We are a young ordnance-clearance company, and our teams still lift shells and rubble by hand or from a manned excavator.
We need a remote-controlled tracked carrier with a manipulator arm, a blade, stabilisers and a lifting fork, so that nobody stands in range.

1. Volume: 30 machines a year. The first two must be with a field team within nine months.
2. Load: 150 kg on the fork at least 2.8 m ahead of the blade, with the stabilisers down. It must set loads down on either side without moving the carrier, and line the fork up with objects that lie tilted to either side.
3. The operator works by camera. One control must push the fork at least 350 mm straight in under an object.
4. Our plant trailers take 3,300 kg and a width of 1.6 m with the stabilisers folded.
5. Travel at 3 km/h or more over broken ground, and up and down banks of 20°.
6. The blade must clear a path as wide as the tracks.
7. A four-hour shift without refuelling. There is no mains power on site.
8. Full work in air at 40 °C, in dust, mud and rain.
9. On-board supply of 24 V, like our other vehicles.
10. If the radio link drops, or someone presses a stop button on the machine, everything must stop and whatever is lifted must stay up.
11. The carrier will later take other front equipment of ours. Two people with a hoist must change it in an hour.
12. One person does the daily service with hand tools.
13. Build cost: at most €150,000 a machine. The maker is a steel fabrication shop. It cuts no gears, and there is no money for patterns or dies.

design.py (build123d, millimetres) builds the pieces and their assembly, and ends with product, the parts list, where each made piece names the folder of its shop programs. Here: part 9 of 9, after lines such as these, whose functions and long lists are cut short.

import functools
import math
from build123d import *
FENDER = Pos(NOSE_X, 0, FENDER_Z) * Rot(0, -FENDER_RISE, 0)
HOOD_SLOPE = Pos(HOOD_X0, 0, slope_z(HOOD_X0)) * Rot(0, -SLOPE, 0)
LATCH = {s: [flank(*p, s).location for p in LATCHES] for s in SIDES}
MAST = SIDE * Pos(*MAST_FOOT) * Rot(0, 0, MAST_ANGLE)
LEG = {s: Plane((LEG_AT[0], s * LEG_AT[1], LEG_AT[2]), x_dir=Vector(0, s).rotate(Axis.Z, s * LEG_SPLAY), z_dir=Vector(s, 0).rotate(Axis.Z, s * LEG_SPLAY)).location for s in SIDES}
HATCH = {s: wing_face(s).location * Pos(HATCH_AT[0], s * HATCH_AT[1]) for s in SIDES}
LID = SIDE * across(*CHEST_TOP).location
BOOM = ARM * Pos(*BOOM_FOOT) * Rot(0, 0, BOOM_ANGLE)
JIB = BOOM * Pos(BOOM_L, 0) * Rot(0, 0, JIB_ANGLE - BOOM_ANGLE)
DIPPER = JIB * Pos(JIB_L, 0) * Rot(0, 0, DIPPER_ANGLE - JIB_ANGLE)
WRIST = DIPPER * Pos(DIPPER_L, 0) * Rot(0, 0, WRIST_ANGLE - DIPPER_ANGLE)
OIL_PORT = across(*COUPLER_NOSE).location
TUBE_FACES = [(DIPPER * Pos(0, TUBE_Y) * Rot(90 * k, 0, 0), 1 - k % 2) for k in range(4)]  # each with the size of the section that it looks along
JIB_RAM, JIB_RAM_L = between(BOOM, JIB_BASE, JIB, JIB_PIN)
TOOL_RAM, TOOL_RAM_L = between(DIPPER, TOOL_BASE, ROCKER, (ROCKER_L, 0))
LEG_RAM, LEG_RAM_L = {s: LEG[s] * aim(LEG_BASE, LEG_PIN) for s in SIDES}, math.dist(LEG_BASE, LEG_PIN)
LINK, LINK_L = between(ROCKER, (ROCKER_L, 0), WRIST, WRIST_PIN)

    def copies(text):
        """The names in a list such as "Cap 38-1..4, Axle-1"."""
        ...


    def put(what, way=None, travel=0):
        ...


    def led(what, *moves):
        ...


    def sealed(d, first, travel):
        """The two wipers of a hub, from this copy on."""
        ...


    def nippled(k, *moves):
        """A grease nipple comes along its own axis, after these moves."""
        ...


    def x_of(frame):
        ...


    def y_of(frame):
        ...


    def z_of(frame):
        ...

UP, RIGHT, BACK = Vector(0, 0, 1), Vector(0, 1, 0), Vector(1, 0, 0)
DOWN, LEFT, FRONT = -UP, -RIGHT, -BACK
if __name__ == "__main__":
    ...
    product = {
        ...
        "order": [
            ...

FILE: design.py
            {"group": "left drive", "steps": [
                put("Travel motor-1, Travel hub-1"), put("Sprocket-1", LEFT, 130), put("Screw M10x35-1..6", LEFT, 140),
            ]},
            put("@left drive", LEFT, 350), led("Screw M12x70-1..6", RIGHT * 170, UP * 990), led("Access plug-1", RIGHT * 40, UP * 880),
            put("Rubber track-1") | {"in_place": "opened"},
            {"group": "right track unit", "steps": [
                {"group": "right track frame", "steps": [
                    put("Track shelf-2"), put("Track inner plate-2", UP, 170), put("Track outer plate-2", UP, 360), put("Frame lip-2", UP, 360),
                    put("Roller spacer-7..8", BACK, 1500), put("Roller spacer-9..12", UP, 350), put("Spring abutment-2", UP, 200),
                    put("Spring cover-2", UP, 190), put("Yoke keeper-3..4", FRONT, 430), put("Boss 25x18-5", RIGHT, 30), put("Boss 25x18-6", LEFT, 20),
                    put("Boss 25x18-7", RIGHT, 30), put("Boss 25x18-8", LEFT, 30), put("Frame pad-4..6", UP, 220), put("Lashing ring-3..4", UP, 290),
                    put("Motor ring-2", LEFT, 30), put("Pin guard-3..4", RIGHT, 40), put("Frame brow-2", RIGHT, 40),
                ]},
                put("@right track frame"),
                {"group": "right tensioner", "steps": [
                    put("Track tensioner-2"),
                    {"group": "right yoke", "steps": [
                        put("Yoke back-2"), put("Yoke side-3..4", UP, 100),
                    ]},
                    put("@right yoke", UP, 110), put("Bolt M16x40-2", FRONT, 240),
                    put("Idler-2, Idler axle-2", UP, 190), put("Axle dowel-3", RIGHT, 40), put("Axle dowel-4", LEFT, 40),
                    put("Bolt M12x40-17", RIGHT, 60), put("Bolt M12x40-18", LEFT, 60),
                ]},
                put("@right tensioner", FRONT, 470), led("Nut M20-2", BACK * 30, UP * 130), led("Grease valve-2", BACK * 20, UP * 130),
                put("Roller-12, Axle-12", BACK, 1540),
                put("Roller-13, Axle-13", UP, 380),
                put("Roller-14, Axle-14", UP, 130), put("Bolt M12x40-7", RIGHT, 70), put("Bolt M12x40-8", LEFT, 70),
                put("Bolt M12x40-9", RIGHT, 70), put("Bolt M12x40-10", LEFT, 70), put("Bolt M12x40-11", RIGHT, 70), put("Bolt M12x40-12", LEFT, 70),
                {"group": "right front bogie", "steps": [
                    {"group": "right front bogie frame", "steps": [
                        put("Sleeve 25x189-3"), put("Bogie plate-5..6", LEFT, 200),
                    ]},
                    put("@right front bogie frame"), put("Bush 25-9", RIGHT, 30), put("Bush 25-10", LEFT, 30), *sealed(25, 13, 20), nippled(7, DOWN * 90),
                    put("Roller-8, Axle-8", UP, 170),
                    put("Roller-9, Axle-9", UP, 170), put("Bolt M12x25-9", RIGHT, 40), put("Bolt M12x25-10", LEFT, 40),
                    put("Bolt M12x25-11", RIGHT, 40), put("Bolt M12x25-12", LEFT, 40),
                ]},
                put("@right front bogie", DOWN, 170),
                {"group": "right rear bogie", "steps": [
                    {"group": "right rear bogie frame", "steps": [
                        put("Sleeve 25x189-4"), put("Bogie plate-7..8", LEFT, 200),
                    ]},
                    put("@right rear bogie frame"), put("Bush 25-11", RIGHT, 30), put("Bush 25-12", LEFT, 30), *sealed(25, 15, 20), nippled(8, DOWN * 90),
                    put("Roller-10, Axle-10", UP, 170),
                    put("Roller-11, Axle-11", UP, 170), put("Bolt M12x25-13", RIGHT, 40), put("Bolt M12x25-14", LEFT, 40),
                    put("Bolt M12x25-15", RIGHT, 40), put("Bolt M12x25-16", LEFT, 40),
                ]},
                put("@right rear bogie", DOWN, 170), put("Pin 25x226-3", LEFT, 250), put("Cap 38-5", RIGHT, 30), put("Cap 38-6", LEFT, 20),
                put("Cap screw-5", RIGHT, 40), put("Cap screw-6", LEFT, 40), put("Pin 25x226-4", LEFT, 250), put("Cap 38-7", RIGHT, 30),
                put("Cap 38-8", LEFT, 20), put("Cap screw-7", RIGHT, 40), put("Cap screw-8", LEFT, 40),
            ]},
            put("@right track unit", RIGHT, 350), put("Washer M16-7..10", UP, 990), put("Washer M16-11", y_of(JIB), 1040),
            put("Washer M16-12", UP, 990), led("Bolt M16x40-9..12", LEFT * 55, UP * 990), led("Bolt M16x40-13", LEFT * 55, y_of(JIB) * 1040),
            led("Bolt M16x40-14", LEFT * 55, UP * 990),
            {"group": "right drive", "steps": [
                put("Travel motor-2, Travel hub-2"), put("Sprocket-2", RIGHT, 130), put("Screw M10x35-7..12", RIGHT, 140),
            ]},
            put("@right drive", RIGHT, 350), led("Screw M12x70-7..12", LEFT * 170, UP * 990), led("Access plug-2", LEFT * 40, UP * 880),
            put("Rubber track-2") | {"in_place": "opened"}, put("Engine mount-1..4", UP, 870),
            put("Bolt M8x16-1..8", UP, 890), put("Sump cover-1", DOWN, 180), put("Bolt M10x25-1..4", DOWN, 200),
            {"group": "power pack", "steps": [
                put("Engine-1, Starter-1, Alternator-1, Air cleaner-1, Silencer-1, Fuel filter-1"), put("Pump stack-1", FRONT, 100),
                led("Bolt M12x40-13", FRONT * 55, LEFT * 180), led("Bolt M12x40-14", FRONT * 55, RIGHT * 180),
            ]},
            put("@power pack", UP, 990), put("Bolt M10x25-5..6", UP, 840), led("Bolt M10x25-7", UP * 40, z_of(LID) * 980),
            put("Bolt M10x25-8", UP, 840), put("Valve bank-1", UP, 440), led("Bolt M8x20-1..4", FRONT * 35, UP * 430), put("Oil filter-1..2", UP, 580),
            led("Bolt M8x20-5..8", FRONT * 35, UP * 360),
            {"group": "left tank", "steps": [
                put("Tank bottom-1"), put("Tank baffle-1..2", UP, 450), put("Pickup pipe-1", -x_of(FENDER), 440), put("Tank end-1", UP, 420),
                put("Tank front left-1", z_of(FENDER), 470), put("Tank top-1", UP, 450),
                put("Small stub-1..2", -x_of(FENDER), 60), put("Filler-1", UP, 40), put("Tank drain-1", -x_of(FENDER), 60),
            ]},
            put("@left tank", UP, 710), put("Bolt M10x16-5..8", z_of(FENDER), 720), put("Radiator-1", UP, 730),
            put("Screw M8x16-1..4", z_of(FENDER), 740), put("Header tank-1", UP, 300), put("Screw M8x16-13..14", z_of(FENDER), 320),
            {"group": "right tank", "steps": [
                put("Tank bottom-2"), put("Tank baffle-3..4", UP, 450), put("Return pipe-1", -x_of(FENDER), 630), put("Tank end-2", UP, 420),
                put("Tank front right-1", z_of(FENDER), 470), put("Tank top-2", UP, 450), put("Drain stub-1", -x_of(FENDER), 80),
                put("Suction stub-1", -x_of(FENDER), 60), put("Return stub-1", -x_of(FENDER), 60), put("Filler-2", UP, 40),
                put("Tank drain-2", -x_of(FENDER), 60),
            ]},
            put("@right tank", UP, 710), led("Bolt M10x16-9", z_of(FENDER) * 30, RIGHT * 220), put("Bolt M10x16-10..12", z_of(FENDER), 720),
            put("Cooler-1", UP, 730), put("Screw M8x16-5..8", z_of(FENDER), 740), put("Battery-1", UP, 1000), put("Battery-2", UP, 1000),
            put("Battery fuse-1", UP, 810), put("Battery strap-1", UP, 810), put("Bolt M10x210-1..2", UP, 1020),
            {"group": "control box", "steps": [
                {"group": "box shell", "steps": [
                    put("Control deck-1"), put("Box plate-1", UP, 20), put("Box side-1..2", UP, 130), put("Box end-1", UP, 130),
                    put("Box gland plate-1", UP, 110), put("Box rim-1", UP, 20), put("Lid stop-1", UP, 20),
                ]},
                put("@box shell"), put("Lid gasket-1", UP, 30), put("Cable gland-1..15", x_of(FENDER), 40),
                led("Gland nut-1..15", -x_of(FENDER) * 15, z_of(FENDER) * 80), put("Machine controller-1", UP, 130), put("Radio receiver-1", UP, 120),
                put("Video transmitter-1", UP, 130), put("Fuse box-1", UP, 120), put("Screw M4x8-1..8", z_of(FENDER), 130),
                put("Standoff-1..5", UP, 130), put("Stop relay board-1", UP, 110), put("Screw M3x6-1..5", z_of(FENDER), 120),
            ]},
            led("@control box", x_of(FENDER) * 60, UP * 740), led("Screw M8x16-9..10", z_of(FENDER) * 30, y_of(JIB) * 760),
            put("Screw M8x16-11..12", z_of(FENDER), 750), put("Box lid-1", (UP * 6 + BACK).normalized(), 640),
            led("Screw M5x12-1..2", z_of(FENDER) * 25, y_of(JIB) * 640), put("Screw M5x12-3..8", z_of(FENDER), 630),
            put("Emergency stop body-1, Emergency stop head-1", BACK, 20), put("Emergency stop nut-1", FRONT, 2520),
            put("Emergency stop contacts-1", FRONT, 2510), put("Isolator-1", FRONT, 2570), put("Panel nut-1", BACK, 50), put("Aerial-1..3", UP, 350),
            led("Nut M8-1..3", DOWN * 15, FRONT * 2480), put("Nose cover-1..2", UP, 800), put("Screw M4x8-9..22", FRONT, 480),
            led("Nose ledge-1", x_of(HOOD_SLOPE) * 60, UP * 320), put("Screw M6x12-1..2", z_of(HOOD_SLOPE), 340),
            {"group": "hood", "steps": [
                {"group": "hood spine", "steps": [
                    put("Hood top-1"), put("Hood slope-1", DOWN, 40), put("Recess cheek-1", LEFT, 20), put("Recess cheek-2", RIGHT, 20),
                    put("Hood rail-1..2", DOWN, 300), put("Door lug-1..4", DOWN, 300), put("Strut hanger-1..2", DOWN, 300), put("Mast cleat-1..2", UP, 30),
                    put("Intake box-1", DOWN, 670), put("Intake floor-1", DOWN, 580), led("Intake stub-1", BACK * 20, DOWN * 640),
                ]},
                put("@hood spine"), put("Hood grommet-1", FRONT, 620),
                {"group": "left door", "steps": [
                    {"group": "left door frame", "steps": [
                        put("Hood rear left-1"), put("Hood front left-1", LEFT, 200), put("Door sill-1", LEFT, 60), put("Door arm-1", DOWN * 0.6 + RIGHT * 0.8, 300),
                        put("Strut arm-1", BACK, 110), put("Door tube-1", BACK, 930), put("Duct front-1, Duct back-1", RIGHT, 300),
                        led("Duct wall-1", RIGHT * 20, DOWN * 740),
                    ]},
                    put("@left door frame"), put("Duct seal-1", RIGHT, 180),
                    *[led(f"Hood latch-{k}, Latch cam-{k}", z_of(at) * 26, y_of(at) * 15, z_of(at) * 60) for k, at in enumerate(LATCH[-1], 1)],
                    put("Screw M4x8-23..30", z_of(LATCH[-1][0]), 40),
                ]},
                led("@left door", DOWN * 70, LEFT * 300), led("Hinge screw-1", BACK * 40, DOWN * 720), put("Hinge screw-2", BACK, 130),
                led("Strut tube-1, Strut rod-1", LEFT * 60, DOWN * 560),
                put("Strut screw-1", BACK, 120), led("Strut screw-3", FRONT * 30, DOWN * 130),
                {"group": "right door", "steps": [
                    {"group": "right door frame", "steps": [
                        put("Hood rear right-1"), put("Hood front right-1", RIGHT, 200), put("Door sill-2", RIGHT, 60), put("Door arm-2", DOWN * 0.6 + LEFT * 0.8, 300),
                        put("Strut arm-2", BACK, 110), put("Door tube-2", BACK, 930), put("Duct front-2, Duct back-2", LEFT, 300),
                        led("Duct wall-2", LEFT * 20, DOWN * 740),
                    ]},
                    put("@right door frame"), put("Duct seal-2", LEFT, 180),
                    *[led(f"Hood latch-{k}, Latch cam-{k}", z_of(at) * 26, y_of(at) * 15, z_of(at) * 60) for k, at in enumerate(LATCH[1], 3)],
                    put("Screw M4x8-31..38", z_of(LATCH[1][0]), 40),
                ]},
                led("@right door", DOWN * 70, RIGHT * 300), led("Hinge screw-3", BACK * 40, DOWN * 720), put("Hinge screw-4", BACK, 130),
                led("Strut tube-2, Strut rod-2", RIGHT * 60, DOWN * 560),
                put("Strut screw-2", BACK, 120), led("Strut screw-4", FRONT * 30, DOWN * 130),
            ]},
            put("@hood", UP, 1060), put("Bolt M10x16-1..4", UP, 460),
            {"group": "mast shoe", "steps": [
                put("Mast roof-1"), put("Mast foot-1", LEFT, 20), put("Mast foot-2", RIGHT, 20),
            ]},
            put("@mast shoe", UP, 340), put("Screw M6x16-1..2", LEFT, 500), put("Screw M6x16-3..4", RIGHT, 500),
            {"group": "mast", "steps": [
                {"group": "mast frame", "steps": [
                    put("Mast tube-1"), put("Mast doubler-1..2", x_of(MAST), 550), put("Mast cheek-1..2", UP, 90), put("Camera shelf-1", RIGHT, 120),
                    put("Mast bracket-1", RIGHT, 50),
                ]},
                put("@mast frame"), put("Camera base-1, Camera yoke-1, Camera head-1", UP, 90), put("Screw M6x16-5..8", DOWN, 250),
            ]},
            put("@mast", FRONT, 1110), put("Bolt M8x25-1", RIGHT, 500), put("Bolt M8x25-2", LEFT, 500), put("Bolt M8x25-3", RIGHT, 500),
            put("Bolt M8x25-4", LEFT, 500), put("Whip aerial-1", UP, 300), led("Nut M8-4", DOWN * 15, z_of(LEG[-1]) * 1220),
            {"group": "attachment", "steps": [
                {"group": "base frame", "steps": [
                    put("Base top-1"), put("Base front-1", BACK, 360), put("Bank post-1..4", BACK, 360), put("Base back-1", BACK, 20), put("Chest floor-1", UP, 510),
                    put("Chest-1", UP, 500), put("Base side-1", RIGHT, 20), put("Base side-2", LEFT, 20), put("Boss 25x33-1..2", RIGHT, 40),
                    put("Boss 25x33-3..4", LEFT, 40), put("Blade-1", FRONT, 60), put("Cutting edge-1", UP, 650), put("Blade rib-1", DOWN, 80),
                    put("Bar sleeve-1..2", UP, 250), put("Blade bar-1", LEFT, 1010),
                    put("Leg bracket rear-1", UP, 640), put("Leg bracket front-1", UP, 640), put("Boss 30x20-1..2", -z_of(LEG[-1]), 380),
                    put("Boss 35x50-1..2", -z_of(LEG[-1]), 490), put("Wing left-1", LEFT, 310), put("Boss 25x115-1", LEFT, 270),
                    put("Wing doubler-1", LEFT, 160), put("Leg rest-1", UP, 170), put("Top link lug-1", UP, 190), put("Lashing ring-5", UP, 290),
                    put("Leg bracket rear-2", UP, 640), put("Leg bracket front-2", UP, 640), put("Boss 30x20-3..4", z_of(LEG[1]), 380),
                    put("Boss 35x50-3..4", z_of(LEG[1]), 490), put("Wing right-1", RIGHT, 310), put("Boss 25x115-2", RIGHT, 260),
                    put("Wing doubler-2", RIGHT, 160), put("Leg rest-2", UP, 170), put("Top link lug-2", UP, 190), put("Lashing ring-6", UP, 290),
                    put("Flag peg-1", LEFT, 160), put("Flag peg-2", RIGHT, 160),
                ]},
                put("@base frame"),
                {"group": "chest bank", "steps": [
                    put("Bank seat-1"), put("Valve bank-2", FRONT, 20), put("Bolt M8x20-30..33", BACK, 40),
                ]},
                led("@chest bank", BACK * 140, DOWN * 400), led("Bolt M8x25-5..8", BACK * 40, DOWN * 400),
                {"group": "chest door", "steps": [
                    put("Chest lid-1"), put("Lid hinge-1, Hinge leaf-1", UP, 80), put("Lid hinge-2, Hinge leaf-2", UP, 80),
                    put("Screw M6x20-1..4", z_of(LID), 100), put("Nut M6-1..4", -z_of(LID), 70), put("Catch hook-1..2", FRONT, 20),
                    put("Screw M4x8-43..46", FRONT, 30),
                ]},
                put("@chest door", UP, 220), put("Screw M6x16-19..22", FRONT, 290), put("Bolt M6x10-11", FRONT, 290),
                led("Lid catch-1, Catch lever-1", FRONT * 20, UP * 300), led("Lid catch-2, Catch lever-2", FRONT * 20, UP * 300),
                led("Screw M4x8-39..42", FRONT * 30, UP * 300), led("Bolt M6x10-9..10", FRONT * 20, UP * 300),
                put("Leg barrel-1, Leg rod-1", x_of(LEG_RAM[-1]), 210),
                put("Pin 35x137-1", -z_of(LEG[-1]), 480), put("Cap 54-5", -z_of(LEG[-1]), 350), led("Cap 54-6", z_of(LEG[-1]) * 15, UP * 510),
                put("Cap screw-25", -z_of(LEG[-1]), 360), led("Cap screw-26", z_of(LEG[-1]) * 30, UP * 490),
                {"group": "left leg", "steps": [
                    {"group": "left leg frame", "steps": [
                        put("Leg bottom-1"), put("Leg side-1", UP, 50), put("Leg side-2", UP, 190), put("Sleeve 30x106-1", z_of(LEG[-1]), 290),
                        put("Boss 35x35-1", -z_of(LEG[-1]), 250), put("Boss 35x35-2", z_of(LEG[-1]), 110), put("Leg top-1", UP, 140),
                        put("Foot lug-1", DOWN, 130), put("Sleeve 25x44-1", z_of(LEG[-1]), 110),
                    ]},
                    put("@left leg frame"), put("Bush 30-1", -z_of(LEG[-1]), 60), put("Bush 30-2", z_of(LEG[-1]), 190),
                    put("Bush 25x15-1", -z_of(LEG[-1]), 210), put("Bush 25x15-2", z_of(LEG[-1]), 80),
                    *sealed(30, 1, 190), *sealed(25, 17, 210), nippled(9, DOWN * 60), nippled(11, DOWN * 60),
                    {"group": "left foot", "steps": [
                        put("Foot plate-1"), put("Foot ear-1", UP, 30), put("Foot ear-2", UP, 60),
                    ]},
                    put("@left foot", DOWN, 60), put("Pin 25x66-1", z_of(LEG[-1]), 170), put("Cap 38-13", -z_of(LEG[-1]), 270),
                    put("Cap 38-14", z_of(LEG[-1]), 100), put("Cap screw-17", -z_of(LEG[-1]), 280), put("Cap screw-18", z_of(LEG[-1]), 120),
                ]},
                put("@left leg", x_of(LEG_RAM[-1]), 610), put("Pin 30x148-1", -z_of(LEG[-1]), 520), put("Cap 44-1", -z_of(LEG[-1]), 370),
                led("Cap 44-2", z_of(LEG[-1]) * 15, UP * 620), put("Cap screw-27", -z_of(LEG[-1]), 380),
                led("Cap screw-28", z_of(LEG[-1]) * 30, UP * 610), put("Pin 35x107-1", z_of(LEG[-1]), 230), put("Cap 54-7", -z_of(LEG[-1]), 570),
                put("Cap 54-8", z_of(LEG[-1]), 130), put("Cap screw-29", -z_of(LEG[-1]), 580), put("Cap screw-30", z_of(LEG[-1]), 140),
                put("Wing hatch-1", UP, 300), put("Bolt M6x12-1..4", z_of(HATCH[-1]), 520), put("Tommy bar-1", z_of(HATCH[-1]), 560),
                put("Bolt M6x10-12", z_of(HATCH[-1]), 560), put("Leg barrel-2, Leg rod-2", x_of(LEG_RAM[1]), 210),
                put("Pin 35x137-2", z_of(LEG[1]), 480), led("Cap 54-9", -z_of(LEG[1]) * 15, UP * 510), put("Cap 54-10", z_of(LEG[1]), 350),
                led("Cap screw-31", -z_of(LEG[1]) * 30, UP * 490), put("Cap screw-32", z_of(LEG[1]), 360),
                {"group": "right leg", "steps": [
                    {"group": "right leg frame", "steps": [
                        put("Leg bottom-2"), put("Leg side-3", UP, 50), put("Leg side-4", UP, 190), put("Sleeve 30x106-2", z_of(LEG[1]), 140),
                        put("Boss 35x35-3", -z_of(LEG[1]), 110), put("Boss 35x35-4", z_of(LEG[1]), 250), put("Leg top-2", UP, 140),
                        put("Foot lug-2", DOWN, 130), put("Sleeve 25x44-2", z_of(LEG[1]), 260),
                    ]},
                    put("@right leg frame"), put("Bush 30-3", -z_of(LEG[1]), 190), put("Bush 30-4", z_of(LEG[1]), 60),
                    put("Bush 25x15-3", -z_of(LEG[1]), 80), put("Bush 25x15-4", z_of(LEG[1]), 210),
                    *sealed(30, 3, 190), *sealed(25, 19, 210), nippled(10, DOWN * 60), nippled(12, DOWN * 60),
                    {"group": "right foot", "steps": [
                        put("Foot plate-2"), put("Foot ear-3", UP, 30), put("Foot ear-4", UP, 60),
                    ]},
                    put("@right foot", DOWN, 60), put("Pin 25x66-2", z_of(LEG[1]), 340), put("Cap 38-15", -z_of(LEG[1]), 100),
                    put("Cap 38-16", z_of(LEG[1]), 270), put("Cap screw-19", -z_of(LEG[1]), 120), put("Cap screw-20", z_of(LEG[1]), 280),
                ]},
                put("@right leg", x_of(LEG_RAM[1]), 610), put("Pin 30x148-2", z_of(LEG[1]), 520), led("Cap 44-3", -z_of(LEG[1]) * 15, UP * 620),
                put("Cap 44-4", z_of(LEG[1]), 370), led("Cap screw-33", -z_of(LEG[1]) * 30, UP * 610), put("Cap screw-34", z_of(LEG[1]), 380),

                put("Pin 35x107-2", z_of(LEG[1]), 680), put("Cap 54-11", -z_of(LEG[1]), 130), put("Cap 54-12", z_of(LEG[1]), 570),
                put("Cap screw-35", -z_of(LEG[1]), 140), put("Cap screw-36", z_of(LEG[1]), 580), put("Wing hatch-2", UP, 300),
                put("Bolt M6x12-5..8", z_of(HATCH[1]), 520), put("Slew housing-1, Slew motor-1, Slew worm-1, Slew ring-1", UP, 20),
                put("Screw M16x45-1..12", DOWN, 680), put("Dowel 10x30-3..4", UP, 30),
                {"group": "turret frame", "steps": [
                    put("Turret plate-1"), put("Turret lug-1..2", UP, 170), put("Turret side-1..2", UP, 170), put("Boss 40x36-1", LEFT, 50),
                    put("Boss 40x36-2", RIGHT, 50), put("Bank plate-1", UP, 170), put("Lamp hood-1..2", UP, 280),
                ]},
                put("@turret frame", UP, 20), put("Screw M16x45-13..24", UP, 330), put("Swivel body-1, Swivel spindle-1", DOWN, 820),
                put("Screw M8x25-3..6", DOWN, 660), put("Camera switch-1", UP, 210),
                led("Screw M4x8-47..48", FRONT * 20, UP * 170), put("Arm valve bank-1", UP, 110),
                put("Screw M8x20-1..4", FRONT, 780), put("Work lamp-1..2", FRONT, 370), put("Screw M6x12-3..4", UP, 220),
                put("Boom barrel-1, Boom rod-1", UP, 210), led("Pin 35x72-3", RIGHT * 80, FRONT * 700), led("Cap 54-13", LEFT * 15, FRONT * 710),
                led("Cap 54-14", RIGHT * 15, FRONT * 710), put("Cap screw-37", LEFT, 1140), put("Cap screw-38", RIGHT, 1140),
                {"group": "boom", "steps": [
                    {"group": "boom frame", "steps": [
                        put("Boom back-1"), put("Boom rib-1", LEFT, 60), put("Boom rib-2", RIGHT, 60), put("Boom front-1", FRONT, 200),
                        put("Sleeve 40x300-1", RIGHT, 250), put("Boss 40x51-1", LEFT, 140), put("Boss 40x51-2", RIGHT, 140),
                        put("Boom side-1", LEFT, 90), put("Boom side-2", RIGHT, 90),
                        put("Boss 40x20-1", LEFT, 80), put("Boss 40x20-2", RIGHT, 80), put("Boom saddle-1", UP, 350), put("Boom lug-1..2", UP, 320),
                        put("Boom doubler-1..2", y_of(BOOM), 260), put("Boom guide bracket-1", LEFT, 70), put("Boom guide bracket-2", RIGHT, 70),
                        put("Pin doubler-1", LEFT, 100), put("Pin doubler-2", RIGHT, 100),
                    ]},
                    put("@boom frame"), put("Bush 40-1", LEFT, 80), put("Bush 40-2", RIGHT, 80), *sealed(40, 1, 50), nippled(13, FRONT * 200),
                ]},
                put("@boom", x_of(BOOM), 780), put("Pin 40x374-1", RIGHT, 1340), put("Cap 54-15", LEFT, 970), put("Cap 54-16", RIGHT, 970),
                put("Cap screw-39", LEFT, 980), put("Cap screw-40", RIGHT, 980), put("Pin 35x88-1", RIGHT, 1190), put("Cap 54-17", LEFT, 1120),
                put("Cap 54-18", RIGHT, 1120), put("Cap screw-41", LEFT, 1140), put("Cap screw-42", RIGHT, 1140),
                put("Jib barrel-1, Jib rod-1", x_of(JIB_RAM), 660), put("Pin 40x200-1", RIGHT, 1250), put("Cap 54-19", LEFT, 1050),
                put("Cap 54-20", RIGHT, 1050), put("Cap screw-43", LEFT, 1070), put("Cap screw-44", RIGHT, 1070),
                {"group": "jib", "steps": [
                    {"group": "jib frame", "steps": [
                        put("Jib top-1"), put("Jib end-1", x_of(JIB), 20), put("Jib bottom-1", x_of(JIB), 460), put("Jib bulkhead-1", RIGHT, 140),
                        put("Jib rib-1", LEFT, 60), put("Jib rib-2", RIGHT, 60), put("Jib side-1..2", UP, 350),
                        put("Jib doubler-1..2", UP, 340), put("Sleeve 40x159-1", RIGHT, 170), put("Boss 40x58-1", LEFT, 70),
                        put("Boss 40x58-2", RIGHT, 70), put("Boss 30x60-1", LEFT, 70), put("Boss 30x60-2", RIGHT, 70), put("Jib fork-1..2", UP, 210),
                        put("Boss 40x20-3", LEFT, 20), put("Boss 40x20-4", RIGHT, 20), put("Pin doubler-3", LEFT, 30), put("Pin doubler-4", RIGHT, 30),
                        put("Jib guide bracket-1..2, Elbow guide bracket-1..2", UP, 270),
                    ]},
                    put("@jib frame"), put("Bush 40-3", LEFT, 150), put("Bush 40-4", RIGHT, 150), *sealed(40, 3, 120), nippled(14, BACK * 100),
                ]},
                put("@jib", UP, 160), put("Pin 40x200-2", RIGHT, 1250), put("Cap 54-21", LEFT, 1050), put("Cap 54-22", RIGHT, 1050),
                put("Cap screw-45", LEFT, 1070), put("Cap screw-46", RIGHT, 1070), put("Pin 40x158-1", RIGHT, 1230), put("Cap 54-23", LEFT, 1080),
                put("Cap 54-24", RIGHT, 1080), put("Cap screw-47", LEFT, 1090), put("Cap screw-48", RIGHT, 1090),
                {"group": "dipper", "steps": [
                    {"group": "dipper frame", "steps": [
                        put("Dipper tube-1"), put("Pad seat-1..3", UP, 690), put("Pad seat-4", x_of(BOOM), 690), put("Dipper head-1..2", UP, 640),
                        put("Dipper brow-1", UP, 430), put("Sleeve 40x143-1", RIGHT, 150), put("Apex doubler-1..2", UP, 200),
                        put("Boss 30x26-1", LEFT, 60), put("Boss 30x26-2", RIGHT, 60), put("Boss 25x56-1", LEFT, 70), put("Boss 25x56-2", RIGHT, 70),
                        put("Dipper collar-1..2", y_of(BOOM), 170), put("Mount rail-1..2", y_of(BOOM), 60), put("Dipper guide bracket-1..2", UP, 630),
                        put("Dipper guide bracket-3", LEFT, 120), put("Dipper guide bracket-4", RIGHT, 120),
                    ]},
                    put("@dipper frame"), put("Bush 40-5", LEFT, 150), put("Bush 40-6", RIGHT, 150), *sealed(40, 5, 120), nippled(15, BACK * 150),
                    {"group": "slide", "steps": [
                        {"group": "slide frame", "steps": [
                            put("Slide tube-1"), put("Slide cheek-1..2", UP, 1060), put("Sleeve 30x169-1", RIGHT, 150),
                            put("Sleeve 25x169-1", RIGHT, 180), put("Boss 25x46-1", LEFT, 80), put("Boss 25x46-2", RIGHT, 80),
                            put("Stowing lug-1..2", UP, 840), put("Stowing bar-1", LEFT, 170), put("Carriage seat-1", x_of(BOOM), 850),
                            put("Carriage side-1..2", x_of(BOOM), 900), put("Carriage web-1", UP, 240), put("Boss 30x45-1", LEFT, 80),
                            put("Boss 30x45-2", RIGHT, 80), put("Carriage guide bracket-1", LEFT, 30), put("Carriage guide bracket-2", RIGHT, 30),
                            put("Hose comb-1..2", y_of(BOOM), 340), put("Carriage skirt-1", LEFT, 90), put("Carriage skirt-2", RIGHT, 90),
                        ]},
                        put("@slide frame"), put("Bush 30-5", LEFT, 130), put("Bush 30-6", RIGHT, 130), put("Bush 25-13", LEFT, 120),
                        put("Bush 25-14", RIGHT, 120), *sealed(30, 5, 110), *sealed(25, 21, 110), nippled(16, BACK * 100), nippled(17, DOWN * 200),
                        put("Heel pad-1", RIGHT, 140), put("Heel pad-2", y_of(BOOM), 120), put("Heel pad-3", LEFT, 140),
                        led("Heel pad-4", -y_of(BOOM) * 8, UP * 130),
                        *[led(name, z_of(at) * 8, -x_of(DIPPER) * 130) for name, (at, _) in
                          zip(copies("Wear shim-1..4, Side wear plate-1, Wear plate-1, Side wear plate-2, Wear plate-2"), 2 * TUBE_FACES)],
                        *[led(name, z_of(at) * 5, -x_of(DIPPER) * 730) for name, (at, _) in
                          zip(copies("Side wear plate-3, Wear plate-3, Side wear plate-4, Wear plate-4, Wear shim-5..8"), 2 * TUBE_FACES)],
                        put("Bulkhead union-1", x_of(BOOM), 580),
                        led("Bulkhead union-2", x_of(BOOM) * 80, FRONT * 70), put("Bulkhead union-3", x_of(BOOM), 580),
                        led("Bulkhead union-4", x_of(BOOM) * 80, FRONT * 70), put("Bulkhead nut-1..4", -x_of(BOOM), 600),
                        put("Telescope barrel-1, Telescope rod-1", x_of(BOOM), 850), put("Pin 25x124-1", RIGHT, 250), put("Cap 38-17", LEFT, 120),
                        put("Cap 38-18", RIGHT, 120), put("Cap screw-21", LEFT, 140), put("Cap screw-22", RIGHT, 140),
                    ]},
                    put("@slide", -x_of(BOOM), 750), put("Pin 25x144-1", RIGHT, 260), put("Cap 38-19", LEFT, 110), put("Cap 38-20", RIGHT, 110),
                    put("Cap screw-23", LEFT, 130), put("Cap screw-24", RIGHT, 130), put("Slide pad-1", RIGHT, 140),
                    put("Slide pad-2", y_of(BOOM), 80), put("Slide pad-3", LEFT, 140), put("Slide pad-4", -y_of(BOOM), 180),
                    put("Pad shim-1", RIGHT, 120), put("Pad shim-2", y_of(BOOM), 60), put("Pad shim-3", LEFT, 120),
                    put("Pad shim-4", -y_of(BOOM), 160), put("Pad cover-1..3", y_of(BOOM), 180), put("Pad cover-4", -y_of(BOOM), 160),
                    put("Bolt M8x20-9..12", RIGHT, 130), put("Bolt M8x20-13..16", y_of(BOOM), 70), put("Bolt M8x20-17..20", LEFT, 130),
                    put("Bolt M8x20-21..24", -y_of(BOOM), 170), put("Slide pad-5", -y_of(BOOM), 130), put("Pad shim-5", -y_of(BOOM), 120),
                    put("Pad shim-6", -y_of(BOOM), 110), put("Pad cover-5", -y_of(BOOM), 110), put("Bolt M8x20-25..28", -y_of(BOOM), 120),
                    put("Mount plate-1..2", y_of(BOOM), 150), put("Screw M6x16-9", LEFT, 90), put("Screw M6x16-10", RIGHT, 90),
                    put("Screw M6x16-11", LEFT, 90), put("Screw M6x16-12", RIGHT, 90), put("Screw M6x16-13", LEFT, 90), put("Screw M6x16-14", RIGHT, 90),
                    put("Screw M6x16-15", LEFT, 90), put("Screw M6x16-16", RIGHT, 90), put("Tube camera-1", RIGHT, 80),
                    put("Bolt M8x20-29", RIGHT, 160),
                ]},
                put("@dipper", -y_of(BOOM), 200), put("Pin 40x184-1", RIGHT, 1250), put("Cap 54-25", LEFT, 1060), put("Cap 54-26", RIGHT, 1060),
                put("Cap screw-49", LEFT, 1080), put("Cap screw-50", RIGHT, 1080), put("Dipper barrel-1, Dipper rod-1", UP, 580),
                put("Pin 30x157-1", RIGHT, 1230), put("Cap 44-5", LEFT, 1080), put("Cap 44-6", RIGHT, 1080), put("Cap screw-51", LEFT, 1090),
                put("Cap screw-52", RIGHT, 1090), put("Pin 30x142-1", RIGHT, 1230), put("Cap 44-7", LEFT, 1080), put("Cap 44-8", RIGHT, 1080),
                put("Cap screw-53", LEFT, 1090), put("Cap screw-54", RIGHT, 1090), put("Tool barrel-1, Tool rod-1", y_of(TOOL_RAM), 140),
                put("Pin 30x127-1", RIGHT, 1220), put("Cap 44-9", LEFT, 1090), put("Cap 44-10", RIGHT, 1090), put("Cap screw-55", LEFT, 1110),
                put("Cap screw-56", RIGHT, 1110),
                {"group": "link", "steps": [
                    {"group": "link frame", "steps": [
                        put("Link web-1"), put("Link side-1..2", UP, 320), put("Sleeve 30x169-2", RIGHT, 170), put("Boss 44x66-1", LEFT, 80),
                        put("Boss 44x66-2", RIGHT, 80),
                    ]},
                    put("@link frame"), put("Bush 40x50-1", LEFT, 70), put("Bush 40x50-2", RIGHT, 70), put("Bush 30-7", LEFT, 40),
                    put("Bush 30-8", RIGHT, 40), *sealed(30, 7, 20), *sealed(40, 7, 120), *sealed(40, 9, 120),
                    nippled(18, DOWN * 60), nippled(19, UP * 60), nippled(20, UP * 60),
                ]},
                put("@link", y_of(LINK), 210),
                {"group": "left rocker", "steps": [put("Rocker-1"), put("Rocker guard-1", LEFT, 50)]},
                put("@left rocker", LEFT, 1070), put("Rocker-2", RIGHT, 1070), put("Pin 25x200-1", RIGHT, 1250),
                put("Cap 38-21", LEFT, 1050), put("Cap 38-22", RIGHT, 1050), put("Cap screw-57", LEFT, 1070), put("Cap screw-58", RIGHT, 1070),
                put("Pin 40x200-3", RIGHT, 1250), put("Cap 54-27", LEFT, 1050), put("Cap 54-28", RIGHT, 1050), put("Cap screw-59", LEFT, 1070),
                put("Cap screw-60", RIGHT, 1070),
                {"group": "wrist", "steps": [
                    {"group": "wrist frame", "steps": [
                        put("Wrist plate-1"), put("Wrist cheek-1..2", UP, 180),
                    ]},
                    put("@wrist frame"), put("Rotator housing-1, Rotator motor-1, Rotary union-1, Rotator worm-1, Rotator ring-1", -y_of(WRIST), 160),
                    put("Screw M12x40-1..8", y_of(WRIST), 210), put("Dowel 10x30-1..2", -y_of(WRIST), 140),
                    {"group": "coupler", "steps": [
                        put("Coupler plate-1"), put("Coupler side-1..2", UP, 340), put("Coupler hood-1", UP, 60),
                        put("Coupler back-1", y_of(WRIST), 120),
                    ]},
                    put("@coupler", -y_of(WRIST), 270), put("Screw M12x40-9..14", -y_of(WRIST), 340),
                    led("Tool oil port-1", -z_of(WRIST * OIL_PORT) * 10, -y_of(WRIST) * 160), put("Screw M6x16-17..18", z_of(WRIST * OIL_PORT), 140),
                ]},
                put("@wrist", x_of(WRIST), 400), put("Pin 30x200-1", RIGHT, 1250), put("Cap 44-11", LEFT, 1050), put("Cap 44-12", RIGHT, 1050),
                put("Cap screw-61", LEFT, 1070), put("Cap screw-62", RIGHT, 1070), put("Pin 30x200-2", RIGHT, 1250), put("Cap 44-13", LEFT, 1050),
                put("Cap 44-14", RIGHT, 1050), put("Cap screw-63", LEFT, 1070), put("Cap screw-64", RIGHT, 1070),
                {"group": "fork", "steps": [
                    put("Fork plate-1"), put("Tine-1..5", x_of(WRIST), 710), put("Tine web-1..4", x_of(WRIST), 490), put("Hanger plate-1..2", UP, 240),
                    put("Bar cone-1..4", y_of(WRIST), 120), put("Hanger bar-1..2", LEFT, 410),
                ]},
                led("@fork", x_of(WRIST) * 42, -y_of(WRIST) * 600), put("Pin 25x292-1", RIGHT, 1340),
                led("Linch pin-3", y_of(WRIST) * 50, LEFT * 1000), put("Linch ring-3", LEFT, 1000),
                {"group": "turret hood", "steps": [
                    {"group": "turret cover", "steps": [
                        put("Cover shell-1"), put("Cover side-1", UP, 370), put("Cover floor-1", RIGHT, 380), put("Cover side-2", UP, 370),
                    ]},
                    put("@turret cover"), put("Cover back-1", BACK, 80), put("Bolt M6x10-1", LEFT, 20), put("Bolt M6x10-2", RIGHT, 20),
                    put("Bolt M6x10-3", LEFT, 20), put("Bolt M6x10-4", RIGHT, 20), put("Bolt M6x10-5", LEFT, 20), put("Bolt M6x10-6", RIGHT, 20),
                    put("Bolt M6x10-7", LEFT, 20), put("Bolt M6x10-8", RIGHT, 20),
                ]},
                put("@turret hood", BACK, 540), put("Bolt M8x16-9", LEFT, 980), put("Bolt M8x16-10", RIGHT, 980), put("Bolt M8x16-11", LEFT, 980),
                put("Bolt M8x16-12", RIGHT, 980), put("Bolt M8x16-13", LEFT, 980), put("Bolt M8x16-14", RIGHT, 980),
                put("Guide end link-1..2, Guide inner link-1..6, Guide outer link-1..5", y_of(WRIST), 970),
                put("Guide end link-3..4, Guide inner link-7..12, Guide outer link-6..10", y_of(WRIST), 970), put("Screw M5x12-9..10", LEFT, 990),
                put("Screw M5x12-11..12", RIGHT, 990), put("Screw M5x12-13..14", LEFT, 990), put("Screw M5x12-15..16", RIGHT, 990),
                put("Guide end link-5..6, Guide inner link-13..20, Guide outer link-11..17", UP, 660),
                put("Guide end link-7..8, Guide inner link-21..28, Guide outer link-18..24", UP, 660), put("Screw M5x12-17..18", LEFT, 990),
                put("Screw M5x12-19..20", RIGHT, 990), put("Screw M5x12-21..22", LEFT, 990), put("Screw M5x12-23..24", RIGHT, 990),
                put("Guide end link-9..10, Guide inner link-29..38, Guide outer link-25..33", z_of(FENDER), 640),
                put("Guide end link-11..12, Guide inner link-39..48, Guide outer link-34..42", z_of(FENDER), 640),
                put("Screw M5x12-25..26", LEFT, 990), put("Screw M5x12-27..28", RIGHT, 990), put("Screw M5x12-29..30", LEFT, 990),
                put("Screw M5x12-31..32", RIGHT, 990),
            ]},
            put("@attachment", FRONT, 450),
            {"group": "left hitch pin", "steps": [
                put("Pin 25x180-1"), put("Pin flag-1", LEFT, 20), put("Bolt M10x25-9", LEFT, 40),
            ]},
            {"group": "right hitch pin", "steps": [
                put("Pin 25x180-2"), put("Pin flag-2", RIGHT, 20), put("Bolt M10x25-10", RIGHT, 40),
            ]},
            put("@left hitch pin", LEFT, 970), put("@right hitch pin", RIGHT, 970), led("Linch pin-4", UP * 45, LEFT * 790),
            led("Linch pin-5", UP * 45, RIGHT * 790), put("Linch ring-4", LEFT, 790), put("Linch ring-5", RIGHT, 790),
            put("Pin 25x77-1", LEFT, 970), led("Cap 38-23", RIGHT * 15, DOWN * 570), put("Cap 38-24", LEFT, 900), led("Cap screw-65", RIGHT * 30, DOWN * 570),
            put("Cap screw-66", LEFT, 910), put("Pin 25x77-2", RIGHT, 970), put("Cap 38-25", RIGHT, 900), led("Cap 38-26", LEFT * 15, DOWN * 570),
            put("Cap screw-67", RIGHT, 910), led("Cap screw-68", LEFT * 30, DOWN * 570),
        ],
        "show": [
            {"move": {"hitch": 0, "left leg": 0, "right leg": 0, "boom": 0, "jib": 0, "dipper": 30, "tool pitch": -30, "camera tilt": -15}, "seconds": 1},
            {"move": {"boom": -15, "jib": 25, "telescope": 220, "tool pitch": -45}, "seconds": 1.1},
            {"move": {"boom": 0, "jib": 30, "dipper": 10, "tool pitch": -5, "telescope": 0}, "seconds": 1.2},
            {"move": {"slew": 60, "rotator": 180, "camera pan": 50}, "seconds": 1.3},
            {"move": {"slew": 0, "rotator": 0, "camera pan": 0, "left leg": 70, "right leg": 70, "hitch": 30}, "seconds": 1.3},
            {"move": {"left sprocket": 360, "right sprocket": 360}, "seconds": 1, "steady": True},
        ],
        "spec": {"grams": 2920000, "volts": 24},  # the mass is an estimate, with fuel, oil and hoses
    }
